**Product:** a spray pyrolysis coating system. It is a closed, floor-standing cabinet in which a fine mist of metal-salt solution lands on a heated substrate and leaves a thin film.

**Who needs it and why**
- University thin-film groups develop oxide and sulphide coatings and change the recipe daily.
- Hand spraying gives uneven films and puts fumes in the room.

**Volume:** 30 a year.

**Coating**
- Sprayed field 200 x 200 mm; sweep up to 800 mm/s, cross-feed up to 12 mm/s.
- Users may add 0.5 kg of their own gear at the spray head.
- Spray distance adjustable from 120 to 180 mm.
- Flow 1 to 10 ml/min without visible banding; 200 ml per fill.
- Mildly acidic, water-based solutions.

**Heating**
- Up to 500 °C, reached from cold in 30 minutes.
- Carries 1 kg; a 100 x 100 mm substrate stays within 30 K.

**Size**
- Passes a 900 mm doorway; at most 1,750 mm high, and 1,150 mm deep over everything that projects.
- At most 220 kg.
- Substrates are loaded 700 to 900 mm above the floor.

**Connections**
- 230 V, 50 Hz, at most 1,300 W, by an IEC C13 lead.
- Compressed air by 6 mm tube, atomising at 3 bar.
- Building exhaust duct, 125 mm, EN 1506.
- PC by nine-pin RS-232.

**Safety and cleaning**
- Extracts at least 90 m³/h; heat and spray stop if extraction fails.
- Motion and spray stop when a door opens; doors need at most 40 N at the handle.
- One litre of spilled wash water stays in the chamber.
- Meets IEC 61010-1.

**Maker:** a laboratory-equipment builder with machining, sheet-metal, welding, finishing, 3D-printing and electronics shops, and suppliers for castings, mouldings, extrusions, rubber, glass and standard drive parts.

# The design

## What the sweep demands

The field is 200 mm wide and I choose a 150 mm hot plate, so 25 mm remain at each side for turning. To be at 800 mm/s over the whole plate, the moving mass must accelerate at 0.8²/(2 x 0.025) = 12.8 m/s². That figure governs the layout. Cross-feed at 12 mm/s is slow, and its load is mostly friction.

The other hard cases are the 500 °C plate under wet spray, a blocked nozzle, and fumes near bearings.

| Choice | Taken | Alternative | Why it loses |
|---|---|---|---|
| What moves | Spray head | Hot plate | Plate, tile and insulation weigh 3.2 kg: 41 N at 12.8 m/s², with mains leads flexing in the heat |
| Sweep drive (X) | Toothed belt, 100 mm/turn | Screw of 2 mm lead | 800 mm/s would need 24,000 rpm |
| Cross-feed (Y) | Screw of 2 mm lead | The same belt | A full motor step would be 0.5 mm instead of 0.01 mm |
| Liquid feed | Syringe | Peristaltic pump | At 0.3 ml a turn and three rollers, 1 ml/min pulses every 6 s and leaves bands |
| Place of the stage | On a shelf above the chamber | Inside the chamber | Rails and belt would stand in acidic mist |

## Keeping the stage out of the fumes

A stainless shelf divides the liner. The stage stands above it, and the head hangs through a 280 x 252 mm window. A shutter under the beam travels with Y and covers the window, leaving a slot of 280 x 49 mm. Clean air enters above the shelf and leaves down this slot: 110 m³/h through 0.0137 m² is 2.2 m/s. The flow itself is an estimate for a fan rated at 160 m³/h.

The fan draws from behind a baffle into a 124 mm spigot. An air-flow switch, the stop button and an over-temperature relay each drop the contactor that feeds heater, motors and air valve. The fan runs on.

## Moving the head

One size of stepper serves all three axes: NEMA 23, 1.2 N m at 2.8 A, run at the current that each axis needs.

- **X:** at 1.5 A the motor runs with 0.55 N m. On a 15.9 mm pulley radius that is just over 34 N. About 2 kg of head, payload and rotor needs 26 N; I allow 29 N with tubes and seals. Two carriages on one 15 mm rail, 46 mm apart, take the hanging head's moment. An estimated 38 N m in a buffer impact is 38/0.046 = 0.83 kN each, against 5.59 kN static. Limit switches trip 25 mm before the end, where braking starts.
- **Y:** 0.35 N m on a 2 mm lead at 30 % efficiency gives 2π x 0.3 x 0.35/0.002 = 330 N, far above the friction of the 6.5 kg that it moves. The screw must stand beside the window, 256 mm off centre. The buffers of the end stops are 47 and 62 mm from it, so a stall racks the carriages little.
- **Height:** a slotted bar slides in a grooved hanger under a star knob, from 100 to 200 mm above the plate.

The X motor stays on the beam, so only the two tubes make the fast sweep. They lie in a level loop between a holder on the slide and one on the ceiling. The beam's cable stands in a free upright loop.

## Metering and atomising

A 50 mm glass barrel with 127 mm stroke holds π/4 x 50² x 127 = 249 ml. One full step on a 1 mm lead delivers 9.8 µl. The motor runs with 245 N against an estimated 160 N.

The syringe pushes 62 mm above the screw and tips the pusher. It therefore rolls on two ball bushes per rod, 37 mm between centres: 275 x 62/(2 x 37) = 230 N each at a stall, against 549 N static.

In the atomiser, a guide on the liquid nozzle centres the air cap in a reamed 10 mm bore. The air gap is 0.2 mm and the fit allows 0.015 mm of offset, whatever the thread does.

## A hot plate under wet spray

The plate is 150 x 150 x 12 mm. At 500 °C its top radiates at most 0.0225 m² x 20 kW/m² = 450 W, so I take a 1 kW element. Heating 2.0 kg of steel by 480 K takes 480 kJ, or 8 minutes without losses; with tile and losses I expect about 20.

The plate's rim overhangs a raised collar and has a drip groove, so spray drips outside the collar and stays off the element. Its bolts pass 6.6 mm holes in the box, which leave 0.8 mm for about 0.5 mm of growth. Disc springs keep the stack tight.

## Making thirty a year

Thirty a year does not repay dies. Sheet parts are laser-cut and folded with an inside radius of one thickness.

| Family | Material | Process and what it asks |
|---|---|---|
| Frame | S235 tube 40 x 40 x 2 | Sawn, welded; rivet-nut holes drilled afterwards, since the weldment holds ±3 mm |
| Panels, doors, console | DC01, mostly 1.5 mm | Laser, fold, brushed edges, powder coat |
| Electrical deck | Galvanised DX51D | Laser, fold |
| Liner, shelf, heater box | 304, 1.2 mm | Laser, fold, passivate; liner and shelf are welded first |
| Stage base, beam, pump base | 6061-T6, 10 mm | Laser outline; seats and holes finished by machining |
| Drive and head blocks | 6061-T6 | Milled, anodised |
| Hot plate | 316 | Milled |
| Atomiser, piston rod | 316 | Turned |
| Piston | PTFE | Turned |
| Gaskets, pads | Sponge, rubber | Laser-cut |
| Controller board | FR4 | Etched, parts placed and soldered |

Bought parts include rails, screws, belt, motors, switchgear, heating element, glass barrel, fan, 6 mm toughened window, hinge pins and feet.

## Getting it together, and back apart

1. Weld and coat the frame and shell.
2. Slide in the dispenser on its drip tray, then the electrical deck, from the rear; fit console and recess.
3. Slide in the welded liner with 4 mm of room each side, and lower the heater into its floor.
4. Pass the finished stage through the stepped opening in the liner's back; bring the head up from the chamber.
5. Wire, pipe, close the hatch, then hang doors and fit covers.

The front of the stage is reached behind the header, its Y motor and plugs behind the upper rear cover and the hatch.

## Check against the brief

| Target | Verdict |
|---|---|
| Field 200 x 200 mm | Met: 200 mm of travel on each axis |
| 800 and 12 mm/s with 0.5 kg | To be tested; X has 34 N for 29 N |
| Spray distance | Met: 100 to 200 mm for 120 to 180 |
| 1 to 10 ml/min, no banding | Range met: the pusher needs 0.5 to 5.1 mm/min and can do 240; film to be tested |
| 200 ml | Met: 249 ml |
| 500 °C in 30 minutes | To be tested; about 20 expected |
| 1 kg on the plate | Met: 10 N on four bolted ceramic posts, 2.5 N each beside the springs' 270 N |
| Within 30 K | To be tested; 25 K estimated |
| 900 mm doorway | Met: 820 mm over feet and wall fittings |
| Height, depth | Met: 1,550 of 1,750 mm; 1,016 of 1,150 mm from handles to spigot |
| 220 kg | To be weighed; 175 kg estimated |
| Loading height | Met: 818 mm, within 700 to 900 |
| 1,300 W | Met narrowly, at rated values: about 1,270 W (1,000 heater, 230 supply, 40 other). The board can draw only 2.8 of the supply's 8.8 A, which leaves some 150 W for the element's tolerance |
| Air, duct, mains and PC connections | Met: 6 mm push-in with a regulator to 4 bar, 124 mm spigot for the 125 duct, C14 inlet, DE-9 socket |
| 90 m³/h | To be tested; 110 estimated |
| Stops for doors and extraction | Provided; to be tested |
| 40 N at the handle | Lower door met: 27 N. Chamber door not shown: 36 N on a seal that has gone flat, before the fan's suction. The chamber door's two magnets pull 18 N each; with 27 N each, a flat seal would leave 54 N at the handle. The price is that only some 12 N hold the door on a new, springy seal. Every 10 Pa of the fan's suction on the door's 0.315 m² adds 1.6 N, and 23 Pa would bring a flat seal to 40 N, so the suction must be worked out and the pull must still be measured with the fan running. Above 23 Pa the openings that feed air to the chamber must grow |
| One-litre spill | Met: the floor holds about 5 litres before the top of the heater's collar is reached |
| No fumes in the room | Missed: the chamber door can be opened before the fan has cleared the chamber |
| IEC 61010-1 | Missed on the same fumes; the rest to be tested |

These points stay open, the first until the chamber door has a lock:
- With the chamber door open, 110 m³/h through 0.315 m² is only 0.1 m/s. This is no fume cupboard. The lock must stay shut after spraying until the fan has cleared the chamber; that time has to be measured.
- The heater stays on with the door open, since I assume that substrates are loaded hot; the user can reach a 500 °C plate. A hot-surface sign is therefore glued to the front right under the chamber's mouth, where it shows with the door open or shut. The plate's middle lies 410 mm behind the front, so tongs 500 mm long must come with the machine; they are not in the model yet. The buyer has still to say whether hot loading is needed; if not, the door switches must cut the heater too.
- The axes have no encoders, so a lost step shows only at a limit switch. How often the board checks its count there is to be settled.
- Chloride solutions can pit the 304 liner; it must be wiped down. Fitness for mildly acidic solutions is therefore not shown: I have to ask the buyer about chlorides, and if they are sprayed, the liner and the other 304 parts in the chamber must be 316L.

The lock is not in the model that follows. Its bolt and strike, its wiring, and how it lets go when the mains or the fan fails still have to be worked out. I won't release the machine without it.

design.py (build123d, millimetres) builds the pieces and their assembly, and ends with product, the parts list, where each made piece names the folder of its shop programs. Its other words: bodies: what moves as one, the first standing still; joins: how the copies of a body hold; joints: a tree, each at 0 in the pose drawn; stops: copies that meet at the end of a range; loops: pins that close a linkage; couples: gears, screws, belts and cables; cables: drawn only; order: each copy with the way it comes from, and how far; show: about six seconds of the product at work; along: threaded on before the wire is fixed; carries: the load of its use; yearly: how many are made in a year; spec: the ratings, loads, sizes and flows of such a product; drives: what moves each axis; tools: tool points with their payload; unit: two parts of one bought reducer or screw. Part 1 of 6:

FILE: design.py
import math

from build123d import *


# Cabinet
WIDTH, DEPTH, HEIGHT = 800, 900, 1550
SKIN = 1.5  # panels; every bend has an inside radius of one thickness
SEAM, HOLE_PLAY = 0.6, 0.2  # between panels, and round a fitting in its hole
EDGE_BREAK = 0.3  # the cut edges of panels and doors are brushed to this radius by hand before coating; they are drawn square
SIDE, FRONT, REAR = WIDTH / 2, -DEPTH / 2, DEPTH / 2
HEM_Z = 30  # lower edge of fascia and skirts
FASCIA_RETURN = 60
PANEL_Y = FRONT + FASCIA_RETURN  # the side panels are butt-welded here and ground flush
TOE_W, TOE_H, TOE_SLOPE = 280, 40, 30
SKIRT_TOP, SKIRT_SHORT, SKIRT_NOTCH_W, SKIRT_NOTCH_H, SKIRT_LOW_SCREW_Z, SKIRT_SCREW_PITCH = 130, 12, 380, 35, 55, 260
HEADER_W, HEADER_H, HEADER_Z, HEADER_SCREWS = 700, 160, 1401, (676, 144)
BAND_W, BAND_H, FILM = 654, 120, 0.5
STRIP_W, STRIP_H = 740, 48
SIGN_W, SIGN_Z = 100, 688  # the hot-surface sign stands under the chamber's mouth, clear of the door
HATCH_W, HATCH_H = 650, 144  # the front of the stage and the door stay are reached through this opening behind the header
RECESS_X, RECESS_Z, RECESS_RIB_D, RECESS_RIB_DEEP = (-351, -113), (510, 635), 4, 27
RECESS_DEPTH = 180
BRACKET_W, BRACKET_H, BRACKET_T, BRACKET_Z, BRACKET_HOLE_Y, BRACKET_PITCH = 24, 80, 4, 569, 12, 44
FRONT_PORTS, FRONT_PORT_Z = (-380, -343), 340
VALVE_AT, VALVE_SCREWS = (-359, 439), (52, 36)
CAPS_Y, CAPS_Z = (-94, 10), 1245  # spare feed-throughs in the left wall
REGULATOR_AT, GAUGE_AT, AIR_PLATE_AT = (198, 586), (-180, 596), (-143, 395)
CAP_THREAD, REGULATOR_THREAD, GAUGE_THREAD, BULKHEAD_THREAD = 25, 30, 40, 14
GAUGE_DEEP, BULKHEAD_DEEP, BOWL_L, VALVE_PORTS_X = 38, 22, 40, (1, 19)
AIR_PLATE_W, AIR_PLATE_H, AIR_PLATE_SCREWS = 140, 100, (124, 84)
COVER_SPLIT_Z, COVER_SCREWS_Z = 780, (70, 400, 745, 815, 1165, 1490)
INLET_AT, INLET_CUT, INLET_SCREWS, INLET_DEEP = (-250, 600), (27.5, 32), 40, 45  # IEC 60320 C14
COVER_EARTH_AT, UPPER_EARTH_AT, LINER_EARTH_AT, CONSOLE_EARTH_AT, FRAME_EARTH_Y = (-310, 600), (-320, 1000), (-330, 900), (100, 105), 330
VENT, VENT_PITCH, VENT_COUNT, VENT_Z = (60, 5), (75, 12), (6, 6), 690

# Welded frame
TUBE, TUBE_WALL, TUBE_R = 40, 2, 3
POST_X, FRONT_POST_Y, REAR_POST_Y = SIDE - SKIN - TUBE / 2, -378, REAR - SKIN - TUBE / 2
FOOT_Y, FOOT_H = 420, 22
FOOT_PLATE_L, FOOT_PLATE_NOSE, FOOT_PLATE_T = 90, 28, 12
POST_Z = HEM_Z + FOOT_PLATE_T
POST_L = HEIGHT - SKIN - POST_Z
SIDE_RAIL_L, SIDE_RAIL_Y = REAR_POST_Y - FRONT_POST_Y - TUBE, (REAR_POST_Y + FRONT_POST_Y) / 2
CROSS_RAIL_L = 2 * POST_X - TUBE
TRAY_Z, DECK_Z, FLOOR_Z = SKIRT_TOP, 490, 800  # undersides of drip tray, electrical deck and chamber floor
BEARER_PITCH = 300  # two bearers carry the floor beside the heater
# The weldment holds +-3. What is fitted into it has room at each side, and the holes of its rivet nuts are drilled after welding, from each panel's template
FRAME_PLAY, TRAY_RIM, TRAY_SCREW_X = 4, 15, 250
TRAY_W, TRAY_D, COVER_W = CROSS_RAIL_L - 2 * FRAME_PLAY, DEPTH - 2 * (SKIN + FRAME_PLAY), WIDTH - 2 * (SKIN + FRAME_PLAY)

# Doors
DOOR_T, DOOR_RIM = 20, 17
DOOR_W, DOOR_H, DOOR_Z, DOOR_BORDER = 750, 538, 1051, 45
LOWER_DOOR_W, LOWER_DOOR_H, LOWER_DOOR_Z = 580, 265, 339.5
WINDOW_W, WINDOW_H = DOOR_W - 2 * DOOR_BORDER, DOOR_H - 2 * DOOR_BORDER
MOUTH_W, MOUTH_H, LOWER_MOUTH_W, LOWER_MOUTH_H = 670, 470, 530, 225
GLASS_T, GLASS_LAP, GASKET_T, GASKET_W = 6, 10, 3.2, 9  # soft EPDM sponge, adhesive on both faces and squeezed by 30 %
DOOR_POST_H, GLAZING_T, GLAZING_INSET = 12, 2, 3.5
SEAL_T, SEAL_W, SEAL_CLEAR = 8.5, 8, 3  # open-cell polyurethane of 2.5 kPa: squeezed to the magnets' height, it pushes back with 46 N
DOOR_POST_X, DOOR_POST_Y, SIDE_POSTS, STAY_POST_X = 240, 257, (720, 340), 180
SETTING_L, SETTING_T, SETTING_PITCH = 60, 10, 320  # blocks carry the pane on the door's rim
STRIKE_W, STRIKE_H, STRIKE_PITCH, STRIKE_INSET = 22, 100, 44, 15
MAGNET_D, MAGNET_H, MAGNET_INSET, MAGNET_PITCH = 20, 6, 15, 240
HANDLE_PITCH, HANDLE_INSET, LOWER_HANDLE_INSET = 96, 20, 24
KNUCKLE_D, KNUCKLE_H, HINGE_STAND, WASHER_T = 12, 20, 13, 1.6
KNUCKLE_BORE, HINGE_PIN_D, HINGE_PIN_L = 6.2, 6, 36
HINGES_Z, LOWER_HINGES_Z = (836, 1285), (248, 441)  # undersides of the knuckles
DOOR_SWITCHES, DOOR_SWITCH_NOSE = [(-300, 792), (STRIKE_INSET - LOWER_DOOR_W / 2, LOWER_DOOR_Z + 42)], 4.5  # either door cuts motors and valve
# A slotted stay above the chamber stops its door, against a bracket on the frame's post and a cap. 50 N at the handle pull it with 340 N, and squeeze
# the buffer on its tail by 5.2; the door swung open at 1 rad/s (0.8 J) pulls it with 300 N
DOOR_SWING, STAY_PIVOT, STAY_PIN, STAY_Z = 110, (211, -436), (150, -408), 1308
STAY_W, STAY_T, STAY_SLOT, STAY_PLAY, STAY_LUG_T, STAY_LUG_W = 16, 2, 7.3, 5, 6, 20
STAY_CAP_D, STAY_CAP_T, STAY_BRACKET_T, STAY_BRACKET_LAP, LARGE_WASHER_T = 30, 4, 6, 30, 1
STAY_BUFFER_L, STAY_GIVE, STAY_TAIL_W, STAY_TAIL_END, CROSS_PIN_D, CROSS_PIN_L = 19, 6, 6, 5, 3, 16  # the buffer is 20 long when free
STAY_BRACKET_Z = STAY_Z - LARGE_WASHER_T - STAY_BRACKET_T
STAY_PORT_X, STAY_PORT_Z = (156, 228), (1298, 1316)
SHOULDER_D, SHOULDER_L = 7, 2.5  # DIN 923 M5

# Console: places are on its sloping face, across from the middle and up from the lower edge
CONSOLE_X, CONSOLE_Z, CONSOLE_LEAN, CONSOLE_L, CONSOLE_SETBACK = (-96, 351), (504, 635), 25, 138.5, 8.5
CONSOLE_W = CONSOLE_X[1] - CONSOLE_X[0] - 2 * SEAM
CONTROL_Y, INDICATOR_Y = 60, 24
PILOT_X, STOP_X, FUSE_X, PID_X, BREAKER_X, SERIAL_X = -183, -148, -64, 67, 136, 192
ROCKERS_X, INDICATORS_X, INDICATOR_D = (-95, -30, 11), (-79, -8, 38), 5
ROCKER_CUT, PID_CUT, BREAKER_CUT, SERIAL_CUT, SERIAL_SCREWS = (22, 28.7), (45, 45), (36.4, 45.8), (18, 10), 25
BREAKER_RAIL_L, BREAKER_STUDS, BREAKER_SPACER_L = 70, 54, 60  # the breaker clips on a short rail behind the console

# Chamber
LINER_T, LINER_RIM, LINER_BACK, LINER_TOP = 1.2, 15, 370, 1495
LINER_GAP, APRON_W, APRON_H, APRON_SLOT = 3, 560, 35, (12, 5)  # room for weld distortion, to the fascia and at the screws
LINER_X, LINER_FRONT = POST_X - TUBE / 2 - FRAME_PLAY, FRONT + SKIN + LINER_GAP
# A shelf parts the stage from the fumes. Some 110 m3/h of clean air enter above it and leave downward through the slot round the head, at 2 m/s
SHELF_Z, RISER_Y, SILL_Z = 1260, -375, 1292  # top of the shelf, and of the sill that it steps up to over the mouth
AIR_SLOT, AIR_SLOT_PITCH, AIR_SLOT_COUNT, AIR_SLOT_AT = (50, 6), (65, 12), (8, 4), (-40, 1440)
FAN_Z, FAN_SIZE, FAN_T, FAN_BORE, FAN_SCREWS = 1180, 120, 38, 115, 105
DUCT_D, DUCT_L, DUCT_FLANGE_W, GUARD_SLOT, GUARD_PITCH = 124, 90, 132, 8, 10  # spigot for a 125 duct to EN 1506
FLOW_SWITCH_AT, FLOW_SWITCH_D, FLOW_SWITCH_NOSE, FLOW_SWITCH_L = (0, 1070), 18, 25, 70  # in the draught behind the baffle
BAFFLE_W, BAFFLE_H, BAFFLE_D, BAFFLE_Z, BAFFLE_FOOT, BAFFLE_SCREWS = 380, 380, 36, 1050, 20, (400, 330)
CABLE_PORT, TUBE_PORT, LAMP_PORT = (-290, 1440), (290, 1440), (-335, 1425)  # in the liner's back
# Behind the upper rear cover a stepped opening passes the gantry with 10 to spare all round; glands, sockets and Y motor lie within 135 of it
BACK_HATCH_W, BACK_HATCH_Z, BACK_HATCH_LAP, GANTRY_LIFT = (620, 490), (1290, 1390, 1455), 18, 45
BRACKET_SLOT_END, BRACKET_SLOT_Z = -370, (1295, 1311)  # the liner's sides pass the stay's bracket, in the clean bay
LAMP_Y, LAMP_L, LAMP_SCREWS = -410, 400, 420  # under the sill

# Heater
HEATER_Y, HEATER_COVER_W, HEATER_COVER_D = -40, 290, 270
HOT_PLATE, HOT_PLATE_T, HOT_PLATE_TOP = 150, 12, 818
# The plate's rim hangs over a collar welded to the cover, so that spray drips outside it; the floor holds 5 litres before the collar is reached
UPSTAND_W, UPSTAND_WALL, UPSTAND_R, UPSTAND_H, DRIP_GROOVE_W, DRIP_GROOVE_DEEP = 140, 2, 4, 8, 6, 7
HEATER_GASKET_W, HEATER_GASKET_T = 12, 1.6  # closed-cell silicone sponge, squeezed to the thickness of the box's lips
ELEMENT_W, ELEMENT_T, MICA_T, ELEMENT_PLATE_T, CERAMIC_POST_D, CERAMIC_POST_H = 132, 15, 0.5, 2, 12, 40
COIL_TURNS, COIL_W = (61, 53, 38, 15), 4  # half-widths of the spiral; it is closer at the edge, and keeps the middle 100 x 100 within 25 K
HEATER_BOX_W, HEATER_BOX_D, HEATER_LIP, HEATER_BOLTS = 230, 210, 17, 90
HEATER_SCREWS, HEATER_SCREW_PITCH, SEALING_WASHER_T = (250, 230), (100, 90), 0.8
EARTH_POST_AT, EARTH_POST_L, EARTH_POST_IN = (-27, 0), 90, 7  # the plate's own earth
THERMOCOUPLES, THERMOCOUPLE_DEEP, THERMOCOUPLE_TAIL, ELEMENT_LEADS, HEATER_EARTH_AT = [(0, 0), (30, 0)], 8, 20, (0, 50), (-90, 0)
SPRING_DISCS, SPRING_STACK_H = 8, 4.8  # 6 when free; it keeps the stack tight as the bolts grow
ELEMENT_Z = HOT_PLATE_TOP - HOT_PLATE_T - ELEMENT_T
HEATER_BOX_Z = ELEMENT_Z - ELEMENT_PLATE_T - CERAMIC_POST_H - LINER_T
HEATER_BOX_H = FLOOR_Z + 2 * LINER_T - HEATER_BOX_Z

# Guides, motors and end stops
PLATE_T = 10  # stage base, beam and pump base
RAIL_L, X_RAIL_L, RAIL_W, RAIL_H, RAIL_PITCH, RAIL_SINK, RAIL_SEAT = 260, 300, 15, 10, 40, 4.5, 1  # MGN15
CARRIAGE_H, CARRIAGE_L, CARRIAGE_W, CARRIAGE_SCREWS = 16, 42.1, 32, (20, 25)  # MGN15C
MOTOR_SIZE, MOTOR_L, MOTOR_SCREWS, MOTOR_PILOT, MOTOR_FLANGE, MOTOR_SHAFT_L = 56.4, 56, 47.14, 38.1, 5, 21  # NEMA 23
SHAFT_D, SHAFT_FLAT = 8, 3.5
STOP_W, STOP_T, STOP_H, STOP_AXIS, STOP_SCREWS, STOP_SPREAD = 46, 12, 28, 20, 36, 7.5
BUFFER_L, SENSOR_L, SENSOR_NOSE, OVERTRAVEL = 10, 40, 4.5, 1  # the switches of Y and dispenser trip halfway through the overtravel
X_BRAKING, SENSOR_GAP, SENSOR_ARM_T, SENSOR_POST_H = 25, 3, 3, 15  # those of X look down on the saddle, one braking distance before the end
PRESS, SLIP, BEARING_FIT = -0.02, 0.02, -0.01  # on the bores that take bought pins, rods, bushes and bearings
DOWEL_D, DOWEL_DEEP = 4, 8
DOWEL_PRESS, DOWEL_SLIP = DOWEL_D + PRESS, DOWEL_D + SLIP

# Screw drive of Y and of the dispenser: z runs along the screw from the housing's face, y is up
SCREW_AXIS, HOUSING_W, HOUSING_L, HOUSING_BORE = 30, 60, 62, 22
HOUSING_FEET = [(x, z) for x in (-22, 22) for z in (-36, -20)]
HOUSING_DOWELS = [(0, -10)]  # each block has one, under the screw, which lines it up
FIXED_BEARING, LOOSE_BEARING, IDLER_BEARING = (10, 26, 8, 15.1), (8, 22, 7, 12.5), (8, 16, 5, 10.6)  # 6000, 608, 688
CAP_W, CAP_T, CAP_SLOT, CAP_SCREWS = 44, 2, 21, 32
COUPLING_D, COUPLING_Z, COUPLING_SCREWS_Z = 20, (-51, -26), (-46.5, -30.5)
LEAD_SCREW_D, NUT_D, NUT_L, NUT_FLANGE_D, NUT_FLANGE_T, NUT_SCREWS = 12, 22, 25, 40, 5, 22
NUT_BORE = 23  # the nut finds its place on the screw before its flange is tightened
END_BLOCK_W, END_BLOCK_TOP, END_BLOCK_T, END_BLOCK_SCREWS = 44, 18, 14, 30

# Y stage: y is measured at mid-travel
TRAVEL, X_POSE, Y_LEAD = 200, -35, 2
STAGE_Z, STAGE_W, STAGE_Y, STAGE_SCREWS, STAGE_HOLE = SHELF_Z + PLATE_T, 600, (-175, 270), (570, 320), 8  # top of the base
STAGE_WINDOW_W, STAGE_WINDOW_Y = 280, (-152, 100)
SHUTTER_W, SHUTTER_Y, SHUTTER_RIM, SHUTTER_SLOT_Y, SHUTTER_SCREWS = 304, (-257, 205), 12, (-53, -4), (200, 44, 0, 65)  # it closes the window at any Y
Y_RAIL_X, RAIL_Y, Y_SCREW_X, Y_HOUSING_Y, Y_END_Z = 180, 20, 256, 203, 305
Y_STOP_X = 202  # close to the screw, so that a stall does not rack the carriages
BEAM_X, BEAM_Y = (-277, 226), (-3, 97)
BEAM_Z = STAGE_Z - RAIL_SEAT + CARRIAGE_H + PLATE_T  # top of the beam
NUT_BLOCK_T, NUT_BLOCK_HALF, NUT_BLOCK_REACH, NUT_BLOCK_SCREW_X, NUT_BLOCK_SCREWS = 30, 21, 56, 43, 16
NUT_SEAT_H = 9  # milled to this height above the beam's underside, whatever the plate's thickness
Y_NUT_Z = Y_HOUSING_Y - RAIL_Y - NUT_BLOCK_T / 2
Y_STOPS_Y = (BEAM_Y[0] - TRAVEL / 2 - OVERTRAVEL - BUFFER_L, BEAM_Y[1] + TRAVEL / 2 + OVERTRAVEL + BUFFER_L)
BEAM_BOX_AT, STAGE_BOX_AT, BOX_SIZE, BOX_SCREWS = (-259, 47), (-258, 250), (28, 50, 22), 60  # junction boxes
BOX_SOCKETS, BOX_SOCKET_H = [(7, 16), (-7, 16), (0, -18), (7, -3), (-7, -3)], 28  # two in, one out, two switches

# X stage: heights are above the beam
BELT_PITCH, BELT_TEETH, BELT_W, BELT_BACK, BELT_H, PULLEY_TEETH = 5, 180, 10, 0.5, 21.5, 20  # T5
PULLEY_R = PULLEY_TEETH * BELT_PITCH / (2 * math.pi)
PULLEY_X = (BELT_TEETH - PULLEY_TEETH) * BELT_PITCH / 4
PULLEY_PHASE, PULLEY_HUB_H, PULLEY_W = 180 / PULLEY_TEETH, 6, 15
# Two carriages take the head's moment: coasting into a buffer, lowered and laden, it puts 38 N m on them, or 0.83 kN on each against 5.59 static
SADDLE_W, SADDLE_D, SADDLE_T, CARRIAGE_PITCH = 90, 54, 20, 46
SADDLE_H = CARRIAGE_H - RAIL_SEAT
PULLEY_Y = RAIL_Y + SADDLE_D / 2 + BELT_BACK + PULLEY_R
X_STOP_X = SADDLE_W / 2 + TRAVEL / 2 + OVERTRAVEL + BUFFER_L
MOUNT_W, MOUNT_H, MOUNT_WEB, MOUNT_POCKET = 60, 40, 3, 37
JAW_W, JAW_T, JAW_TONGUE, JAW_STEP, JAW_SCREWS, JAW_SCREW_H = 52, 6, 32, 13, 42, 15.8
JAW_GRIP, JAW_GROOVE_W, JAW_GROOVE_DEEP, JAW_GROOVES = 0.9, 2.8, 2.3, 6
TENSIONER_L, TENSIONER_W, TENSIONER_T, TENSIONER_SLOTS_X, TENSIONER_SLACK = 68, 24, 8, (-44, -24), 6
PIN_PRESS_D, PIN_COLLAR_D, PIN_JOURNAL_L = 8.03, 10.4, 9.9
PIN_SHOULDER = BELT_H - IDLER_BEARING[2]

# Spray head
SHIELD_Z, SHIELD_W, SHIELD_Y = 1197, 160, (-55, 45)
SLIDE_W, SLIDE_T, SLIDE_Z = 35, 8, 1062
SLIDE_L, SLIDE_TRAVEL, SLIDE_SLOT, SLIDE_PLAY, KNOB_Z = 354, 100, 6.2, 0.2, 1218
KNOB_SLEEVE_L, KNOB_STUD_L = 25, 40  # the knob stands clear in front of the tubes
# One holder on the slide and one on the ceiling grip the tubes, which lie in a level loop between them
HOLDER_W, HOLDER_REACH, HOLDER_LEG_W, HOLDER_LEG_H, HOLDER_SCREWS, HOLDER_SCREW_H = 72, 30, 30, 22, 16, 14
HOLDER_AT, LOOP_Y, TUBE_GLAND = (290, -40), -300, 12
HANGER_W, HANGER_T, HANGER_GROOVE, HANGER_SCREWS = 60, 10, 3, 48
HANGER_Y = RAIL_Y - SADDLE_D / 2
HANGER_L = BEAM_Z + SADDLE_H + SADDLE_T - SHIELD_Z - LINER_T
SLIDE_Y = HANGER_Y - HANGER_T + HANGER_GROOVE  # its back
CLAMP_W, CLAMP_T, CLAMP_NOSE, CLAMP_SLIT, CLAMP_SCREW_Y, CLAMP_SCREWS = 34, 12, 24, 3, -17, 24
CLAMP_BORE, CLAMP_BACK = 20, SLIDE_Y - SLIDE_T - HEATER_Y

# Atomiser: z is measured up from its tip
BODY_D, BODY_FLATS, BODY_Z, NECK_D, NECK_TOP = 28, 24, (22, 50), 19.96, 63
SPIGOT_M, SPIGOT_Z, SPIGOT_RELIEF_D, RELIEF_W = 16, 12, 14.65, 2  # M16 x 1
GLAND_DEPTH, NOZZLE_FLATS, AIR_CAP_FLATS, AIR_CAP_FLATS_H = 0.8, 8, 20, 11  # an O-ring of 1 mm cord lies in each thread relief
RING_LEAD_L, RING_LEAD_ANGLE, RING_EDGE_R = 1, 20, 0.3  # the lead-in of each O-ring's seat, to ISO 3601-2
CAP_GLAND_Z = (BODY_Z[0] - RING_LEAD_L - RELIEF_W, BODY_Z[0] - RING_LEAD_L)  # a collar keeps the ring below the lead-in under pressure
CAP_GLAND_D = SPIGOT_RELIEF_D + 2 * GLAND_DEPTH
PORT_Z, PORT_DEEP, LIQUID_BORE, AIR_BORE, AIR_BORE_X = 30, 5, 3, 2, 5.3
AIR_CAP_D, AIR_CAP_FACE_D, AIR_CAP_CONE, AIR_CAP_THREAD, AIR_CAP_DRILL, AIR_ORIFICE = 22, 8, 5, 11, 12, 1.5
NOZZLE_TIP_D, NOZZLE_TIP_L, NOZZLE_CONE_D, NOZZLE_COLLAR_D, NOZZLE_TOP = 1.1, 2, 6, 9, 21
GUIDE_BORE, GUIDE_BORE_Z, GUIDE_D, GUIDE_Z = 10, 4, 9.97, (5, 9)  # the nozzle centres the cap in a reamed bore, and the air passes its flats
NOZZLE_BORE, NOZZLE_BORE_Z, LIQUID_ORIFICE, NOZZLE_RELIEF_D, NOZZLE_SOCKET = 2, 4.2, 0.4, 4.6, 10.5
NOZZLE_GLAND_Z = (SPIGOT_Z + RING_LEAD_L, SPIGOT_Z + RING_LEAD_L + RELIEF_W)  # a collar keeps the ring above the lead-in under pressure
NOZZLE_GLAND_D = NOZZLE_RELIEF_D + 2 * GLAND_DEPTH
THROAT_D, THROAT_Z = 1.6, 3.1  # keeps the orifice short
ELBOW_AXIS, ELBOW_REACH = 13, 23.5
SPRAY_DISTANCE, LIQUID_TUBE, AIR_TUBE = 200, 3, 6  # the liquid's tube has a bore of 1.5 and holds 6 ml
TIP_Z = HOT_PLATE_TOP + SPRAY_DISTANCE
CLAMP_Z = TIP_Z + BODY_Z[1]

# Dispenser, in the coordinates of its screw drive
PUMP_AT, PUMP_STAND, PUMP_W, PUMP_Z, PUMP_FEET = (-160, -270), 10, 128, (-70, 292), (108, (-45, 280))
STROKE, STROKE_POSE, PUMP_LEAD = 127, 40, 1  # 250 ml in a bore of 50
YOKE_W, SUPPORT_Z, SUPPORT_T, SUPPORT_TOP, SUPPORT_SLOT, YOKE_SCREWS = 112, 8, 12, 32, 24, 84
CRADLE_INNER_SCREWS = 28  # a second pair of feet against the tipping of a blocked barrel
ROD_D, ROD_X, ROD_DEEP, PUMP_STOP_Y = 10, 42, 8, 20
# The syringe cocks the pusher, which therefore rolls on two ball bushes a rod; a stall puts 230 N on each, against 549 static
BUSH_D, BUSH_L, BUSH_SPACER_D, BUSH_SPACER_WALL, BUSH_SPACER_L, BUSH_SCREW_Y = 19, 29, 18, 2, 8, -14  # LM10UU in H7 bores
PUSHER_Y, PUSHER_TOWER_W, PUSHER_TOWER_T, PUSHER_TOP, CRADLE_T = (-22, 30), 64, 36, 80, 20
PUSHER_T = 2 * BUSH_L + BUSH_SPACER_L
# The wheel on the motor's rear shaft brings the pusher to the syringe. It slips at 0.25 N m, which is 270 N, or 6.8 bar in the 50 ml barrel
STOP_PIN_L, HANDWHEEL_D, REAR_SHAFT_L = 10, 50, 18
PUMP_SENSOR_RANGE = 2  # flush switches of short range, which trip before the pusher meets its solid pins
PUMP_SENSOR_NOSE = STOP_PIN_L + OVERTRAVEL / 2 - PUMP_SENSOR_RANGE
PUSHER_Z = SUPPORT_Z + SUPPORT_T + STOP_PIN_L + OVERTRAVEL + STROKE_POSE
CRADLE_Z = PUSHER_Z - STROKE_POSE + STROKE + PUSHER_T + OVERTRAVEL + STOP_PIN_L
# The 50 ml barrel has the same collar and length, and its piston fits the same rod; only the 250 ml one is drawn
BARREL_Y, BARREL_BORE, BARREL_D, BARREL_L, BARREL_TIP = 62, 50, 56, 168, 180
COLLAR_D, COLLAR_FLANGE_D, COLLAR_FLANGE_T, BARREL_PLAY = 60, 72, 6, 0.2
# Flange and thumb plate drop into seats that are wider than they are; a thumb screw then takes up the rod's play
FLANGE_SEAT, THUMB_SEAT, THUMB_PLATE_D, THUMB_PLATE_T, THUMB_SCREW_L, THUMB_THREAD, FORK_FLARE = 7.5, 8, 35, 5, 35, 14, 5
FORK_T, BARREL_FORK_SCREWS, ROD_FORK_SCREWS = 3, [(x, y) for x in (-45, 45) for y in (-20, 4)], [(-25, 0), (25, 0)]
WELD_CHAMFER = 2  # the thumb plate is welded from behind in this chamfer of the rod, and dressed flush
FILL_VALVE_L, FITTING_L = 26, 16.7
BAR_L, BAR_W, BAR_T, BAR_SCREWS = 104, 13, 8, 90
PAD_L, PAD_T, PAD_SQUEEZE = 30, 3, 0.7  # the bar seats on the cradle, and its pad grips the collar with some 150 N, which spares the glass
PISTON_D, PISTON_L, PISTON_GROOVE_D, PISTON_GROOVE_W, PISTON_THREAD = 49.6, 34, 44.7, 4.15, 25  # O-ring 44.5 x 3, squeezed by 12 %
PISTON_ROD_D, PISTON_ROD_L, ROD_SPIGOT_D, ROD_RELIEF_W, ROD_THREAD_L, ROD_RELIEF_D = 16, 144, 9.9, 3.4, 24, 7.8  # the piston is 1.5 off the end at the stop pin

# Electrical deck
BOARD_AT, BOARD_W, BOARD_D, BOARD_T, BOARD_STAND = (170, 270), 170, 110, 1.6, 10
BOARD_SCREWS = [(x, y) for x in (-80, 80) for y in (-50, 50)] + [(2, -34), (-3, 50)]  # the last two stand behind the plugs
PLUGS = {"power": (-62, 40), "x motor": (-22, 42), "y motor": (16, 42), "pump motor": (54, 42), "stage limits": (-56, -46), "pump full": (-34, -46),
         "pump empty": (-19, -46), "door": (-4, -46), "valve": (11, -46), "indicators": (31, -46), "serial": (56, -46), "lower door": (70, -46)}
SUPPLY_AT, SUPPLY_SIZE, SUPPLY_SCREWS = (-150, 270), (215, 115, 30), (150, 50)
SSR_AT, SSR_SCREWS, EARTH_AT, EARTH_STUD_D = (200, 40), 47.6, (-180, 120), 5
DIN_Y, DIN_L, DIN_SCREWS, DIN_H = 40, 260, 240, 7.5  # IEC 60715 top hat 35 x 7.5
TERMINALS_X, CONTACTOR_X, CUT_OUT_X = -55, 35, 85
TERMINALS_SIZE, CONTACTOR_SIZE, CUT_OUT_SIZE = (96, 48, 42), (45, 58, 57), (22.5, 75, 90)
DECK_PORTS = {"air": (-320, -250), "tubes": (310, 390), "pump": (110, 150), "drain": (-305, 150)}

# Holes for standard parts
PITCH = {3: 0.5, 4: 0.7, 5: 0.8, 6: 1, 10: 1.5, 12: 1.75}
CLEAR = {3: 3.4, 4: 4.5, 5: 5.5, 6: 6.6}
CLINCH = {3: (4.2, 6.3, 1.5), 4: (5.4, 7.9, 2), 6: (8.7, 11, 4)}  # shank, body, height
STANDOFF = {3: 4.2, 5: 7.1}
FLUSH_NUT_HOLE, FLUSH_NUT_HEAD, WIDE_CLEAR = 6, 7, 5.2  # M4 rivet nuts in the welded frame, and the holes of what is screwed to them
GROMMET, SMALL_GROMMET, COUNTERBORE, KEY_HOLE, HEAD_HOLE = 20, 14, 6.5, 8, 12
LEAD_IN, PILOT_PLAY = 0.5, 0.1

UP, DOWN, CUT = (Align.CENTER, Align.CENTER, Align.MIN), (Align.CENTER, Align.CENTER, Align.MAX), Mode.SUBTRACT
X, Y, Z = Vector(1, 0, 0), Vector(0, 1, 0), Vector(0, 0, 1)


# Features that many pieces share. Each works on the sketch or part that is being built.

def at(origin, z=Z, x=None):
    """The place at origin whose z axis points along z."""
    return Location(Plane(origin=origin, z_dir=z, x_dir=x))


def corners(w, h, x=0, y=0):
    return [(x + i * w / 2, y + k * h / 2) for i in (-1, 1) for k in (-1, 1)]


def pair(pitch, middle=0):
    return [middle - pitch / 2, middle + pitch / 2]


def mid(span):
    return (span[0] + span[1]) / 2


def patch(xs, ys, radius=0, mode=Mode.ADD):
    """A rectangle between two x and two y."""
    with Locations((mid(xs), mid(ys))):
        if radius:
            RectangleRounded(xs[1] - xs[0], ys[1] - ys[0], radius, mode=mode)
        else:
            Rectangle(xs[1] - xs[0], ys[1] - ys[0], mode=mode)


def holes(d, places):
    with Locations(*places):
        Circle(d / 2, mode=CUT)


def fork_slot(d, y=0, reach=100, mode=CUT):
    """A slot of width d that ends round at y and is open toward +y."""
    with Locations((0, y + reach / 2)):
        SlotCenterToCenter(reach, d, rotation=90, mode=mode)


def flared_slot(d, top):
    """A fork's slot, which widens toward its mouth."""
    fork_slot(d)
    Polygon((d / 2, top - 2 * FORK_FLARE), (d / 2 + FORK_FLARE, top), (-d / 2 - FORK_FLARE, top), (-d / 2, top - 2 * FORK_FLARE), align=None, mode=CUT)


def notch(x, w, h):
    """A cut-out with sloping ends in a panel's lower edge."""
    Polygon((x - w / 2, HEM_Z), (x + w / 2, HEM_Z), (x + w / 2 - TOE_SLOPE, HEM_Z + h), (x - w / 2 + TOE_SLOPE, HEM_Z + h), align=None, mode=CUT)


def spun(*profile):
    """The solid that a closed (r, z) profile gives about z."""
    with BuildPart() as solid:
        with BuildSketch(Plane.XZ):
            with BuildLine():
                Polyline(*profile, close=True)
            make_face()
        revolve(axis=Axis.Z)
    return solid.part


def drill_point(d):
    return d / 2 / math.tan(math.radians(59))


def bored(d, depth, places):
    with Locations(*places):
        Cylinder(d / 2, depth, align=DOWN, mode=CUT)


def drilled(d, depth, places):
    tool = spun((0, 0), (d / 2, 0), (d / 2, -depth), (0, -depth - drill_point(d)))
    with Locations(*places):
        add(tool, mode=CUT)


def tapped(d, depth, places, pitch=None):
    """A blind thread, drilled two pitches deeper."""
    pitch = pitch or PITCH[d]
    bored(d, depth, places)
    drilled(d - pitch, depth + 2 * pitch, places)


def seat(d, depth, places):
    """A fitting bore with a lead-in."""
    tool = spun((0, 0), (d / 2 + LEAD_IN, 0), (d / 2, -LEAD_IN), (d / 2, -depth), (0, -depth))
    with Locations(*places):
        add(tool, mode=CUT)


def flange(root, out, up, width, leg, t, angle=90):
    """A bend and its straight leg. root: the middle of the bend's start, on the outer face; out: the way the sheet runs there; up: the side it turns to."""
    along = Vector(math.cos(math.radians(angle)), math.sin(math.radians(angle))) * leg
    with BuildSketch(Plane(origin=root, x_dir=out, z_dir=out.cross(up))) as section:
        with BuildLine():
            outer, inner = CenterArc((0, 2 * t), 2 * t, -90, angle), CenterArc((0, 2 * t), t, -90, angle)
            Line(outer @ 0, inner @ 0)
            Polyline(outer @ 1, *([outer @ 1 + along, inner @ 1 + along] if leg else []), inner @ 1)
        make_face()
    extrude(section.sketch, amount=width / 2, both=True)


def rim(w, d, high, t, sides=(X, -X, Y, -Y), lip=0):
    """Walls folded up round a flat of w x d, each with an outward lip if one is given."""
    for way in sides:
        reach, length = (w / 2, d) if way.X else (d / 2, w)
        flange(way * reach, way, Z, length, high - (4 if lip else 2) * t, t)
        if lip:
            flange(way * (reach + t) + Z * (high - 2 * t), Z, way, length, lip - t, t)


# Frame: square tube along z

def square_tube(length):
    with BuildSketch() as section:
        RectangleRounded(TUBE, TUBE, TUBE_R)
        RectangleRounded(TUBE - 2 * TUBE_WALL, TUBE - 2 * TUBE_WALL, TUBE_R - TUBE_WALL, mode=CUT)
    extrude(section.sketch, amount=length)


def wall_holes(d, way, heights):
    bored(d, TUBE_WALL, [at(way * TUBE / 2 + Z * z, way) for z in heights])


def nut_holes(way, heights):
    """Countersunk holes in which M4 rivet nuts lie flush."""
    wall_holes(FLUSH_NUT_HOLE, way, heights)
    with Locations(*[at(way * TUBE / 2 + Z * z, way) for z in heights]):
        Cone(FLUSH_NUT_HOLE / 2, FLUSH_NUT_HEAD / 2, (FLUSH_NUT_HEAD - FLUSH_NUT_HOLE) / 2, align=DOWN, mode=CUT)


SKIRT_SCREWS_Z = (SKIRT_LOW_SCREW_Z, TRAY_Z - TUBE / 2)


def make_front_post():
    with BuildPart() as post:
        square_tube(POST_L)
        nut_holes(X, [z - POST_Z for z in SKIRT_SCREWS_Z])
    return post.part


def make_rear_post():
    with BuildPart() as post:
        square_tube(POST_L)
        nut_holes(X, [z - POST_Z for z in SKIRT_SCREWS_Z])
        nut_holes(Y, [z - POST_Z for z in COVER_SCREWS_Z])
    return post.part


def make_left_rear_post():
    with BuildPart() as post:
        mirror(make_rear_post(), about=Plane.YZ)
    return post.part


def make_side_rail():
    with BuildPart() as rail:
        square_tube(SIDE_RAIL_L)
    return rail.part


def make_base_rail():
    with BuildPart() as rail:
        square_tube(SIDE_RAIL_L)
        nut_holes(X, pair(SKIRT_SCREW_PITCH, SIDE_RAIL_L / 2))
    return rail.part


def make_cross_rail():
    with BuildPart() as rail:
        square_tube(CROSS_RAIL_L)
    return rail.part


def make_deck_rail():
    with BuildPart() as rail:
        square_tube(CROSS_RAIL_L)
        nut_holes(X, pair(2 * TRAY_SCREW_X, CROSS_RAIL_L / 2))
    return rail.part


def make_foot_plate():
    with BuildPart() as plate:
        with BuildSketch():
            patch(pair(TUBE), (-FOOT_PLATE_NOSE, FOOT_PLATE_L - FOOT_PLATE_NOSE), TUBE_R)
            holes(12, [(0, 0)])
        extrude(amount=FOOT_PLATE_T)
    return plate.part


# Shell: each panel is drawn as it is seen upright, with y as the height above the floor

MAGNETS = [*[(MAGNET_INSET - DOOR_W / 2, z) for z in pair(MAGNET_PITCH, DOOR_Z)], (STRIKE_INSET - LOWER_DOOR_W / 2, LOWER_DOOR_Z)]
SKIRT_SCREWS = [(y, z) for y in (FRONT_POST_Y, REAR_POST_Y) for z in SKIRT_SCREWS_Z] + [(y, SKIRT_SCREWS_Z[1]) for y in pair(SKIRT_SCREW_PITCH, SIDE_RAIL_Y)]
COVER_SCREWS = [(x, z) for x in (-POST_X, POST_X) for z in COVER_SCREWS_Z]
TRAY_SCREWS = [(x, y) for x in pair(2 * TRAY_SCREW_X) for y in (FRONT_POST_Y, REAR_POST_Y)]
PUMP_STANDS = [(PUMP_AT[0] + z, PUMP_AT[1] + x) for x in pair(PUMP_FEET[0]) for z in PUMP_FEET[1]]
DECK_NUTS = [(x, DIN_Y) for x in pair(DIN_SCREWS)] + [(x, SSR_AT[1]) for x in pair(SSR_SCREWS, SSR_AT[0])]
BOARD_POSTS = [(BOARD_AT[0] + x, BOARD_AT[1] + y) for x, y in BOARD_SCREWS]
INLET_NUTS = [(x, INLET_AT[1]) for x in pair(INLET_SCREWS, INLET_AT[0])]


def make_fascia():
    with BuildPart() as fascia:
        with BuildSketch():
            patch(pair(WIDTH - 4 * SKIN), (HEM_Z, HEIGHT))
            notch(0, TOE_W, TOE_H)
            patch(pair(HATCH_W), pair(HATCH_H, HEADER_Z), 5, CUT)
            patch(pair(MOUTH_W), pair(MOUTH_H, DOOR_Z), 5, CUT)
            patch(pair(LOWER_MOUTH_W), pair(LOWER_MOUTH_H, LOWER_DOOR_Z), 5, CUT)
            patch(STAY_PORT_X, STAY_PORT_Z, 3, CUT)
            patch(RECESS_X, RECESS_Z, mode=CUT)
            patch(CONSOLE_X, CONSOLE_Z, mode=CUT)
            holes(CLINCH[4][0], corners(*HEADER_SCREWS, 0, HEADER_Z) + MAGNETS)
            holes(CLEAR[4], corners(*VALVE_SCREWS, *VALVE_AT))
            holes(SMALL_GROMMET, [(x, FRONT_PORT_Z) for x in FRONT_PORTS])
            holes(8.3, DOOR_SWITCHES)
        extrude(amount=-SKIN)
        for way in (X, -X):
            flange(way * (SIDE - 2 * SKIN) + Y * mid((HEM_Z, HEIGHT)), way, -Z, HEIGHT - HEM_Z, FASCIA_RETURN - 2 * SKIN, SKIN)
    return fascia.part


def make_right_panel():
    with BuildPart() as panel:
        with BuildSketch():
            patch((PANEL_Y, REAR), (SKIRT_TOP + SEAM, HEIGHT))
        extrude(amount=SKIN)
    return panel.part


def make_left_panel():
    with BuildPart() as panel:
        add(make_right_panel())
        with BuildSketch():
            with Locations(*[(y, CAPS_Z) for y in CAPS_Y]):
                Circle(CAP_THREAD / 2 + HOLE_PLAY)
            with Locations(REGULATOR_AT):
                Circle(REGULATOR_THREAD / 2 + HOLE_PLAY)
            with Locations(GAUGE_AT):
                Circle(GAUGE_THREAD / 2 + HOLE_PLAY)
            with Locations(AIR_PLATE_AT):
                RectangleRounded(AIR_PLATE_W - 40, AIR_PLATE_H - 40, 5)
                with GridLocations(*AIR_PLATE_SCREWS, 2, 2):
                    Circle(CLINCH[4][0] / 2)
        extrude(amount=SKIN, mode=CUT)
    return panel.part


def make_roof():
    with BuildPart() as roof:
        with BuildSketch():
            patch(pair(WIDTH - 2 * SKIN), (FRONT + SKIN, REAR), 2)
        extrude(amount=SKIN)
    return roof.part


def make_skirt():
    with BuildPart() as skirt:
        with BuildSketch():
            patch((PANEL_Y + SEAM, REAR - SKIRT_SHORT), (HEM_Z, SKIRT_TOP))
            notch(mid((PANEL_Y, REAR)), SKIRT_NOTCH_W, SKIRT_NOTCH_H)
            holes(WIDE_CLEAR, SKIRT_SCREWS)
        extrude(amount=SKIN)
    return skirt.part


def make_upper_cover():
    with BuildPart() as cover:
        with BuildSketch():
            patch(pair(COVER_W), (COVER_SPLIT_Z + SEAM, HEIGHT - SKIN - FRAME_PLAY), 2)
            holes(WIDE_CLEAR, [p for p in COVER_SCREWS if p[1] > COVER_SPLIT_Z])
            holes(DUCT_D + 2 * FRAME_PLAY, [(0, FAN_Z)])
            holes(EARTH_STUD_D, [UPPER_EARTH_AT])
        extrude(amount=SKIN)
    return cover.part


def make_lower_cover():
    with BuildPart() as cover:
        with BuildSketch():
            patch(pair(COVER_W), (HEM_Z, COVER_SPLIT_Z - SEAM), 2)
            holes(WIDE_CLEAR, [p for p in COVER_SCREWS if p[1] < COVER_SPLIT_Z])
            holes(CLINCH[3][0], INLET_NUTS)
            holes(EARTH_STUD_D, [COVER_EARTH_AT])
            with Locations(INLET_AT):
                RectangleRounded(*INLET_CUT, 2, mode=CUT)
            with Locations((0, VENT_Z)), GridLocations(*VENT_PITCH, *VENT_COUNT):
                SlotOverall(*VENT, mode=CUT)
        extrude(amount=SKIN)
    return cover.part


def make_header():
    with BuildPart() as header:
        with BuildSketch():
            RectangleRounded(HEADER_W, HEADER_H, 2)
            holes(CLEAR[4], corners(*HEADER_SCREWS))
        extrude(amount=SKIN)
    return header.part


def make_header_band():
    with BuildPart() as band:
        with BuildSketch():
            Rectangle(BAND_W, BAND_H)
        extrude(amount=FILM)
    return band.part


def make_trim_strip():
    with BuildPart() as strip:
        with BuildSketch():
            Rectangle(STRIP_W, STRIP_H)
        extrude(amount=FILM)
    return strip.part


def make_air_plate():
    with BuildPart() as plate:
        with BuildSketch():
            RectangleRounded(AIR_PLATE_W, AIR_PLATE_H, 3)
            holes(CLEAR[4], corners(*AIR_PLATE_SCREWS))
            holes(BULKHEAD_THREAD + 2 * HOLE_PLAY, [(0, 0)])
        extrude(amount=SKIN)
    return plate.part


def make_drip_tray():
    with BuildPart() as tray:  # its corners are filled with sealant, which is not drawn
        with BuildSketch():
            Rectangle(TRAY_W - 4 * SKIN, TRAY_D - 4 * SKIN)
            holes(WIDE_CLEAR, TRAY_SCREWS)
            holes(STANDOFF[5], PUMP_STANDS)
        extrude(amount=SKIN)
        rim(TRAY_W - 4 * SKIN, TRAY_D - 4 * SKIN, TRAY_RIM, SKIN)
    return tray.part


def make_electrical_deck():
    with BuildPart() as deck:
        with BuildSketch():
            Rectangle(TRAY_W - 4 * SKIN, TRAY_D)
            holes(WIDE_CLEAR, TRAY_SCREWS)
            holes(CLEAR[4], corners(*SUPPLY_SCREWS, *SUPPLY_AT))
            holes(STANDOFF[3], BOARD_POSTS)
            holes(CLINCH[4][0], DECK_NUTS)
            holes(EARTH_STUD_D, [EARTH_AT])
            holes(GROMMET, DECK_PORTS.values())
        extrude(amount=SKIN)
        rim(TRAY_W - 4 * SKIN, TRAY_D, TRAY_RIM, SKIN, (X, -X))
    return deck.part


# Console and recess

CONSOLE_PLACE = Location((mid(CONSOLE_X), FRONT + CONSOLE_SETBACK, CONSOLE_Z[0] + SEAM), (90 - CONSOLE_LEAN, 0, 0))
BRACKET_HOLES = [(FRONT + SKIN + BRACKET_HOLE_Y, z) for z in pair(BRACKET_PITCH, BRACKET_Z)]
RECESS_W, RECESS_H = RECESS_X[1] - RECESS_X[0] - 2 * SEAM, RECESS_Z[1] - RECESS_Z[0] - 2 * SEAM


def on_cheek(y, z):
    """A point of the cabinet's side view, as (up the console's face, out of it)."""
    point = (CONSOLE_PLACE.inverse() * Location((0, y, z))).position
    return point.Y, point.Z


def control_holes():
    holes(16.2, [(PILOT_X, CONTROL_Y)])
    holes(22.3, [(STOP_X, CONTROL_Y)])  # IEC 60947-5-1
    holes(12.2, [(FUSE_X, CONTROL_Y)])
    holes(INDICATOR_D, [(x, INDICATOR_Y) for x in INDICATORS_X])
    holes(CLEAR[3], [(x, CONTROL_Y) for x in pair(SERIAL_SCREWS, SERIAL_X)])
    for x, size in [*[(x, ROCKER_CUT) for x in ROCKERS_X], (PID_X, PID_CUT), (BREAKER_X, BREAKER_CUT), (SERIAL_X, SERIAL_CUT)]:
        with Locations((x, CONTROL_Y)):
            Rectangle(*size, mode=CUT)


def make_console():
    face_w, lean = CONSOLE_W - 4 * SKIN, math.radians(CONSOLE_LEAN)
    hood = (CONSOLE_PLACE * Location((0, CONSOLE_L, 2 * SKIN))).position  # middle of the hood's bend
    with BuildPart() as console:
        with BuildSketch():
            patch(pair(face_w), (0, CONSOLE_L))
            holes(EARTH_STUD_D, [CONSOLE_EARTH_AT, *[(x, CONTROL_Y) for x in pair(BREAKER_STUDS, BREAKER_X)]])
            control_holes()
        extrude(amount=SKIN)
        flange(Y * CONSOLE_L, Y, Z, face_w, hood.Y - FRONT, SKIN, 90 + CONSOLE_LEAN)
        for way in (X, -X):
            flange(way * face_w / 2 + Y * CONSOLE_L / 2, way, Z, CONSOLE_L, 0, SKIN)
        with BuildSketch(*[Plane.YZ.offset(x) for x in (-CONSOLE_W / 2, CONSOLE_W / 2 - SKIN)]):
            Polygon((0, 2 * SKIN), (CONSOLE_L, 2 * SKIN), on_cheek(FRONT, hood.Z), (0, CONSOLE_SETBACK / math.cos(lean)), align=None)
            holes(CLEAR[4], [on_cheek(y, z) for y, z in BRACKET_HOLES])
        extrude(amount=SKIN, dir=X)
    return console.part


def make_console_overlay():
    with BuildPart() as overlay:
        with BuildSketch():
            patch(pair(CONSOLE_W - 4 * SKIN - 2), (1, CONSOLE_L - 1))
            control_holes()
        extrude(amount=FILM)
    return overlay.part


def make_recess():
    with BuildPart() as recess:
        with BuildSketch():
            Rectangle(RECESS_W - 4 * SKIN, RECESS_DEPTH)
        extrude(amount=SKIN)
        rim(RECESS_W - 4 * SKIN, RECESS_DEPTH, RECESS_H - SKIN, SKIN, (X, -X))
        for way in (X, -X):
            bored(CLEAR[4], SKIN, [at(way * RECESS_W / 2 + Vector(0, y - FRONT - RECESS_DEPTH / 2, z - RECESS_Z[0] - SEAM), way) for y, z in BRACKET_HOLES])
    return recess.part


def make_recess_lid():
    with BuildPart() as lid:
        with BuildSketch():
            patch(pair(RECESS_W), (0, RECESS_DEPTH))
        extrude(amount=-SKIN)
        flange(Y * RECESS_DEPTH, Y, -Z, RECESS_W, RECESS_H - 2 * SKIN, SKIN)
    return lid.part


def make_recess_rib():
    with BuildPart() as rib:
        Cylinder(RECESS_RIB_D / 2, RECESS_W - 4 * SKIN)
    return rib.part


def make_bracket():
    with BuildPart() as bracket:
        with BuildSketch():
            patch((0, BRACKET_W), pair(BRACKET_H))
            holes(4, [(BRACKET_HOLE_Y, y) for y in pair(BRACKET_PITCH)])
        extrude(amount=BRACKET_T)
    return bracket.part


# Doors: z = 0 is the outer face, and z runs toward the cabinet

HANDLE_X, LOWER_HANDLE_X = HANDLE_INSET - DOOR_W / 2, LOWER_HANDLE_INSET - LOWER_DOOR_W / 2
STRIKE_POSTS = [(MAGNETS[-1][0], y) for y in pair(STRIKE_PITCH)]

DOOR_POSTS = [(x, y) for x in (-DOOR_POST_X, 0, DOOR_POST_X) for y in pair(2 * DOOR_POST_Y)] + corners(*SIDE_POSTS) + [(STAY_POST_X, -DOOR_POST_Y)]
SETTING_W = DOOR_BORDER - GLASS_LAP - SKIN
HINGE, LOWER_HINGE = [Vector(width / 2 + KNUCKLE_D / 2, FRONT - HINGE_STAND, 0) for width in (DOOR_W, LOWER_DOOR_W)]
STAY_SHUT = Vector(STAY_PIN) - Vector(STAY_PIVOT)  # from pivot to pin
STAY_OPEN = Vector(STAY_PIN) - HINGE - (Vector(STAY_PIVOT) - HINGE).rotate(Axis.Z, DOOR_SWING)
STAY_SHOULDER = STAY_OPEN.length + STAY_CAP_D / 2  # from the pivot to where the tail begins
STAY_CROSS_PIN = STAY_SHOULDER + 2 * WASHER_T + STAY_BUFFER_L + CROSS_PIN_D / 2
STAY_LUG_L = STAY_PIVOT[1] - (FRONT - DOOR_T + DOOR_POST_H + GLAZING_T)


def swing(width):
    """Degrees through which a door without a stay opens, until its face lies on the cabinet's rounded corner."""
    dx, dy = SIDE - 2 * SKIN - (width + KNUCKLE_D) / 2, HINGE_STAND + 2 * SKIN
    return round(180 + math.degrees(math.acos((DOOR_T - HINGE_STAND + 2 * SKIN) / math.hypot(dx, dy)) - math.atan2(dx, dy)), 2)


LOWER_DOOR_SWING = swing(LOWER_DOOR_W)


def make_door_frame():
    with BuildPart() as door:
        with BuildSketch():
            Rectangle(DOOR_W - 4 * SKIN, DOOR_H - 4 * SKIN)
            RectangleRounded(WINDOW_W, WINDOW_H, 1, mode=CUT)
            holes(CLEAR[5], [(HANDLE_X, y) for y in pair(HANDLE_PITCH)])
        extrude(amount=SKIN)
        rim(DOOR_W - 4 * SKIN, DOOR_H - 4 * SKIN, DOOR_RIM, SKIN)
    return door.part


def make_glazing_frame():
    with BuildPart() as frame:
        with BuildSketch():
            RectangleRounded(DOOR_W - 2 * GLAZING_INSET, DOOR_H - 2 * GLAZING_INSET, 3)
            RectangleRounded(WINDOW_W, WINDOW_H, 1, mode=CUT)
            holes(CLEAR[4], DOOR_POSTS)
        extrude(amount=GLAZING_T)
    return frame.part


def make_glass_gasket():
    with BuildPart() as gasket:
        with BuildSketch():
            RectangleRounded(WINDOW_W + 2 + 2 * GASKET_W, WINDOW_H + 2 + 2 * GASKET_W, 2)
            RectangleRounded(WINDOW_W + 2, WINDOW_H + 2, 2, mode=CUT)
        extrude(amount=GASKET_T)
    return gasket.part


def make_setting_block():
    with BuildPart() as block:  # EPDM of 80 Shore
        with BuildSketch():
            Rectangle(SETTING_L, SETTING_W)
        extrude(amount=SETTING_T)
    return block.part


def make_door_stay():
    slot = (STAY_SHUT.length - STAY_PLAY, STAY_OPEN.length + STAY_GIVE)
    with BuildPart() as stay:
        with BuildSketch():
            Circle(STAY_W / 2)
            patch((0, STAY_SHOULDER), pair(STAY_W))
            patch((STAY_SHOULDER, STAY_CROSS_PIN + STAY_TAIL_END), pair(STAY_TAIL_W))
            with Locations((mid(slot), 0)):
                SlotCenterToCenter(slot[1] - slot[0], STAY_SLOT, mode=CUT)
            holes(STAY_SLOT, [(0, 0)])
            holes(CROSS_PIN_D, [(STAY_CROSS_PIN, 0)])
        extrude(amount=STAY_T)
    return stay.part


def make_stay_lug():
    with BuildPart() as lug:
        with BuildSketch() as outline:
            patch(pair(STAY_LUG_W), (-STAY_LUG_L, STAY_W / 2))
            fillet(outline.vertices().group_by(Axis.Y)[-1], STAY_W / 2)
            holes(5, [(0, 0)])
        extrude(amount=STAY_LUG_T)
    return lug.part


def make_stay_bracket():
    r, (x, y) = STAY_CAP_D / 2, (POST_X - TUBE / 2 - STAY_PIN[0], FRONT_POST_Y - TUBE / 2 - STAY_PIN[1])  # the post's corner
    with BuildPart() as bracket:  # it is welded to two faces of the post
        with BuildSketch():
            Circle(r)
            Polygon((0, -r), (x + STAY_BRACKET_LAP, -r), (x + STAY_BRACKET_LAP, y), (x, y), (x, y + TUBE / 2), (0, r), align=None)
            holes(4, [(0, 0)])
        extrude(amount=STAY_BRACKET_T)
    return bracket.part


def make_stay_cap():
    bore, spigot, r, top = CLEAR[4] / 2, SHOULDER_D / 2, STAY_CAP_D / 2, SHOULDER_L + STAY_CAP_T
    with BuildPart() as cap:  # its spigot is the pin in the stay's slot
        add(spun((bore, 0), (spigot, 0), (spigot, SHOULDER_L), (r, SHOULDER_L), (r, top), (bore, top)))
    return cap.part


def make_door_seal():
    with BuildPart() as seal:
        with BuildSketch():
            RectangleRounded(MOUTH_W + 2 * (SEAL_CLEAR + SEAL_W), MOUTH_H + 2 * (SEAL_CLEAR + SEAL_W), 8 + SEAL_W)
            RectangleRounded(MOUTH_W + 2 * SEAL_CLEAR, MOUTH_H + 2 * SEAL_CLEAR, 8, mode=CUT)
        extrude(amount=SEAL_T)
    return seal.part


def make_lower_door():
    with BuildPart() as door:
        with BuildSketch():
            Rectangle(LOWER_DOOR_W - 4 * SKIN, LOWER_DOOR_H - 4 * SKIN)
            holes(CLEAR[5], [(LOWER_HANDLE_X, y) for y in pair(HANDLE_PITCH)])
        extrude(amount=SKIN)
        rim(LOWER_DOOR_W - 4 * SKIN, LOWER_DOOR_H - 4 * SKIN, DOOR_RIM, SKIN)
    return door.part


def make_strike_plate():
    with BuildPart() as strike:
        with BuildSketch():
            RectangleRounded(STRIKE_W, STRIKE_H, 3)
            holes(CLEAR[4], [(0, y) for y in pair(STRIKE_PITCH)])
        extrude(amount=GLAZING_T)
    return strike.part


def make_hinge_lug():
    nose, lean = KNUCKLE_D / 2 - 0.5, math.radians(LOWER_DOOR_SWING - 180)  # one flank leans away from the open door's rim
    heel = (nose * math.cos(lean), nose * math.sin(lean))
    with BuildPart() as lug:
        with BuildSketch():
            with BuildLine():
                ThreePointArc((-nose, 0), (0, -nose), heel)
                Polyline(heel, (heel[0] - (HINGE_STAND - heel[1]) * math.tan(lean), HINGE_STAND), (-nose, HINGE_STAND), (-nose, 0))
            make_face()
            holes(HINGE_PIN_D + PRESS, [(0, 0)])
        extrude(amount=KNUCKLE_H)
    return lug.part


def make_hinge_knuckle():
    with BuildPart() as knuckle:
        Cylinder(KNUCKLE_D / 2, KNUCKLE_H, align=UP)
        chamfer(knuckle.edges().filter_by(GeomType.CIRCLE), LEAD_IN)
        Cylinder(KNUCKLE_BORE / 2, KNUCKLE_H, align=UP, mode=CUT)
    return knuckle.part


# Chamber liner and exhaust: the fan keeps it under suction. Silicone closes its gap to the fascia and the ends of the sill, and is not drawn

LINER_FLAT_W, LINER_FLAT_Y = 2 * (LINER_X - 3 * LINER_T), (LINER_FRONT, LINER_BACK - 3 * LINER_T)
SHELF_RIM_END = LINER_BACK - LINER_RIM - 1
APRON_SCREWS = [(x, FLOOR_Z - TUBE / 2) for x in pair(2 * TRAY_SCREW_X)]
HOLDER_NUTS = [(x, HOLDER_AT[1] - HOLDER_SCREW_H) for x in pair(HOLDER_SCREWS, HOLDER_AT[0])]
COVER_HOLES = [p for k in (-1, 0, 1) for s in (-1, 1) for p in ((s * HEATER_SCREWS[0] / 2, k * HEATER_SCREW_PITCH[1]), (k * HEATER_SCREW_PITCH[0], s * HEATER_SCREWS[1] / 2))]
HEATER_NUTS = [(x, HEATER_Y + y) for x, y in COVER_HOLES]
LAMP_NUTS = [(x, LAMP_Y) for x in pair(LAMP_SCREWS)]
FAN_NUTS, BAFFLE_NUTS = corners(FAN_SCREWS, FAN_SCREWS, 0, FAN_Z), corners(*BAFFLE_SCREWS, 0, BAFFLE_Z)
BACK_HATCH_NUTS = [(k * (w + BACK_HATCH_LAP) / 2, z + up * BACK_HATCH_LAP / 2)
                   for w, z, up, ks in zip((BACK_HATCH_W[0], *BACK_HATCH_W), BACK_HATCH_Z, (-1, 1, 1), ((-1, 0, 1), (-1, 1), (-1, 0, 1))) for k in ks]


def liner_rim(flat_y):
    for way in (X, -X):
        flange(way * LINER_FLAT_W / 2 + Y * mid(flat_y), way, Z, flat_y[1] - flat_y[0], LINER_RIM - 2 * LINER_T, LINER_T)
    flange(Y * flat_y[1], Y, Z, LINER_FLAT_W, LINER_RIM - 2 * LINER_T, LINER_T)


def back_opening(lap=0):
    """The stepped opening in the liner's back, grown by lap all round."""
    with BuildSketch() as outline:
        for w, top in zip(BACK_HATCH_W, BACK_HATCH_Z[1:]):
            patch(pair(w + 2 * lap), (BACK_HATCH_Z[0] - lap, top + lap))
        fillet(outline.vertices(), 5)
    return outline.sketch


def make_liner_floor():
    flat_y = (LINER_FRONT + 2 * LINER_T, LINER_FLAT_Y[1])
    with BuildPart() as floor:  # a pan with four rims; the welds that shut its corners are not drawn
        with BuildSketch():
            patch(pair(LINER_FLAT_W), flat_y)
            patch(pair(HEATER_BOX_W + 6), pair(HEATER_BOX_D + 6, HEATER_Y), 2, CUT)
            holes(CLINCH[4][0], HEATER_NUTS)
        extrude(amount=LINER_T)
        liner_rim(flat_y)
        flange(Y * flat_y[0], -Y, Z, LINER_FLAT_W, LINER_RIM - 2 * LINER_T, LINER_T)  # it ends just under the door's mouth
    return floor.part


def make_liner_ceiling():
    with BuildPart() as ceiling:
        with BuildSketch():
            patch(pair(LINER_FLAT_W), LINER_FLAT_Y)
            holes(CLINCH[4][0], [(-x, y) for x, y in HOLDER_NUTS])  # it is fitted rims down
        extrude(amount=LINER_T)
        liner_rim(LINER_FLAT_Y)
    return ceiling.part
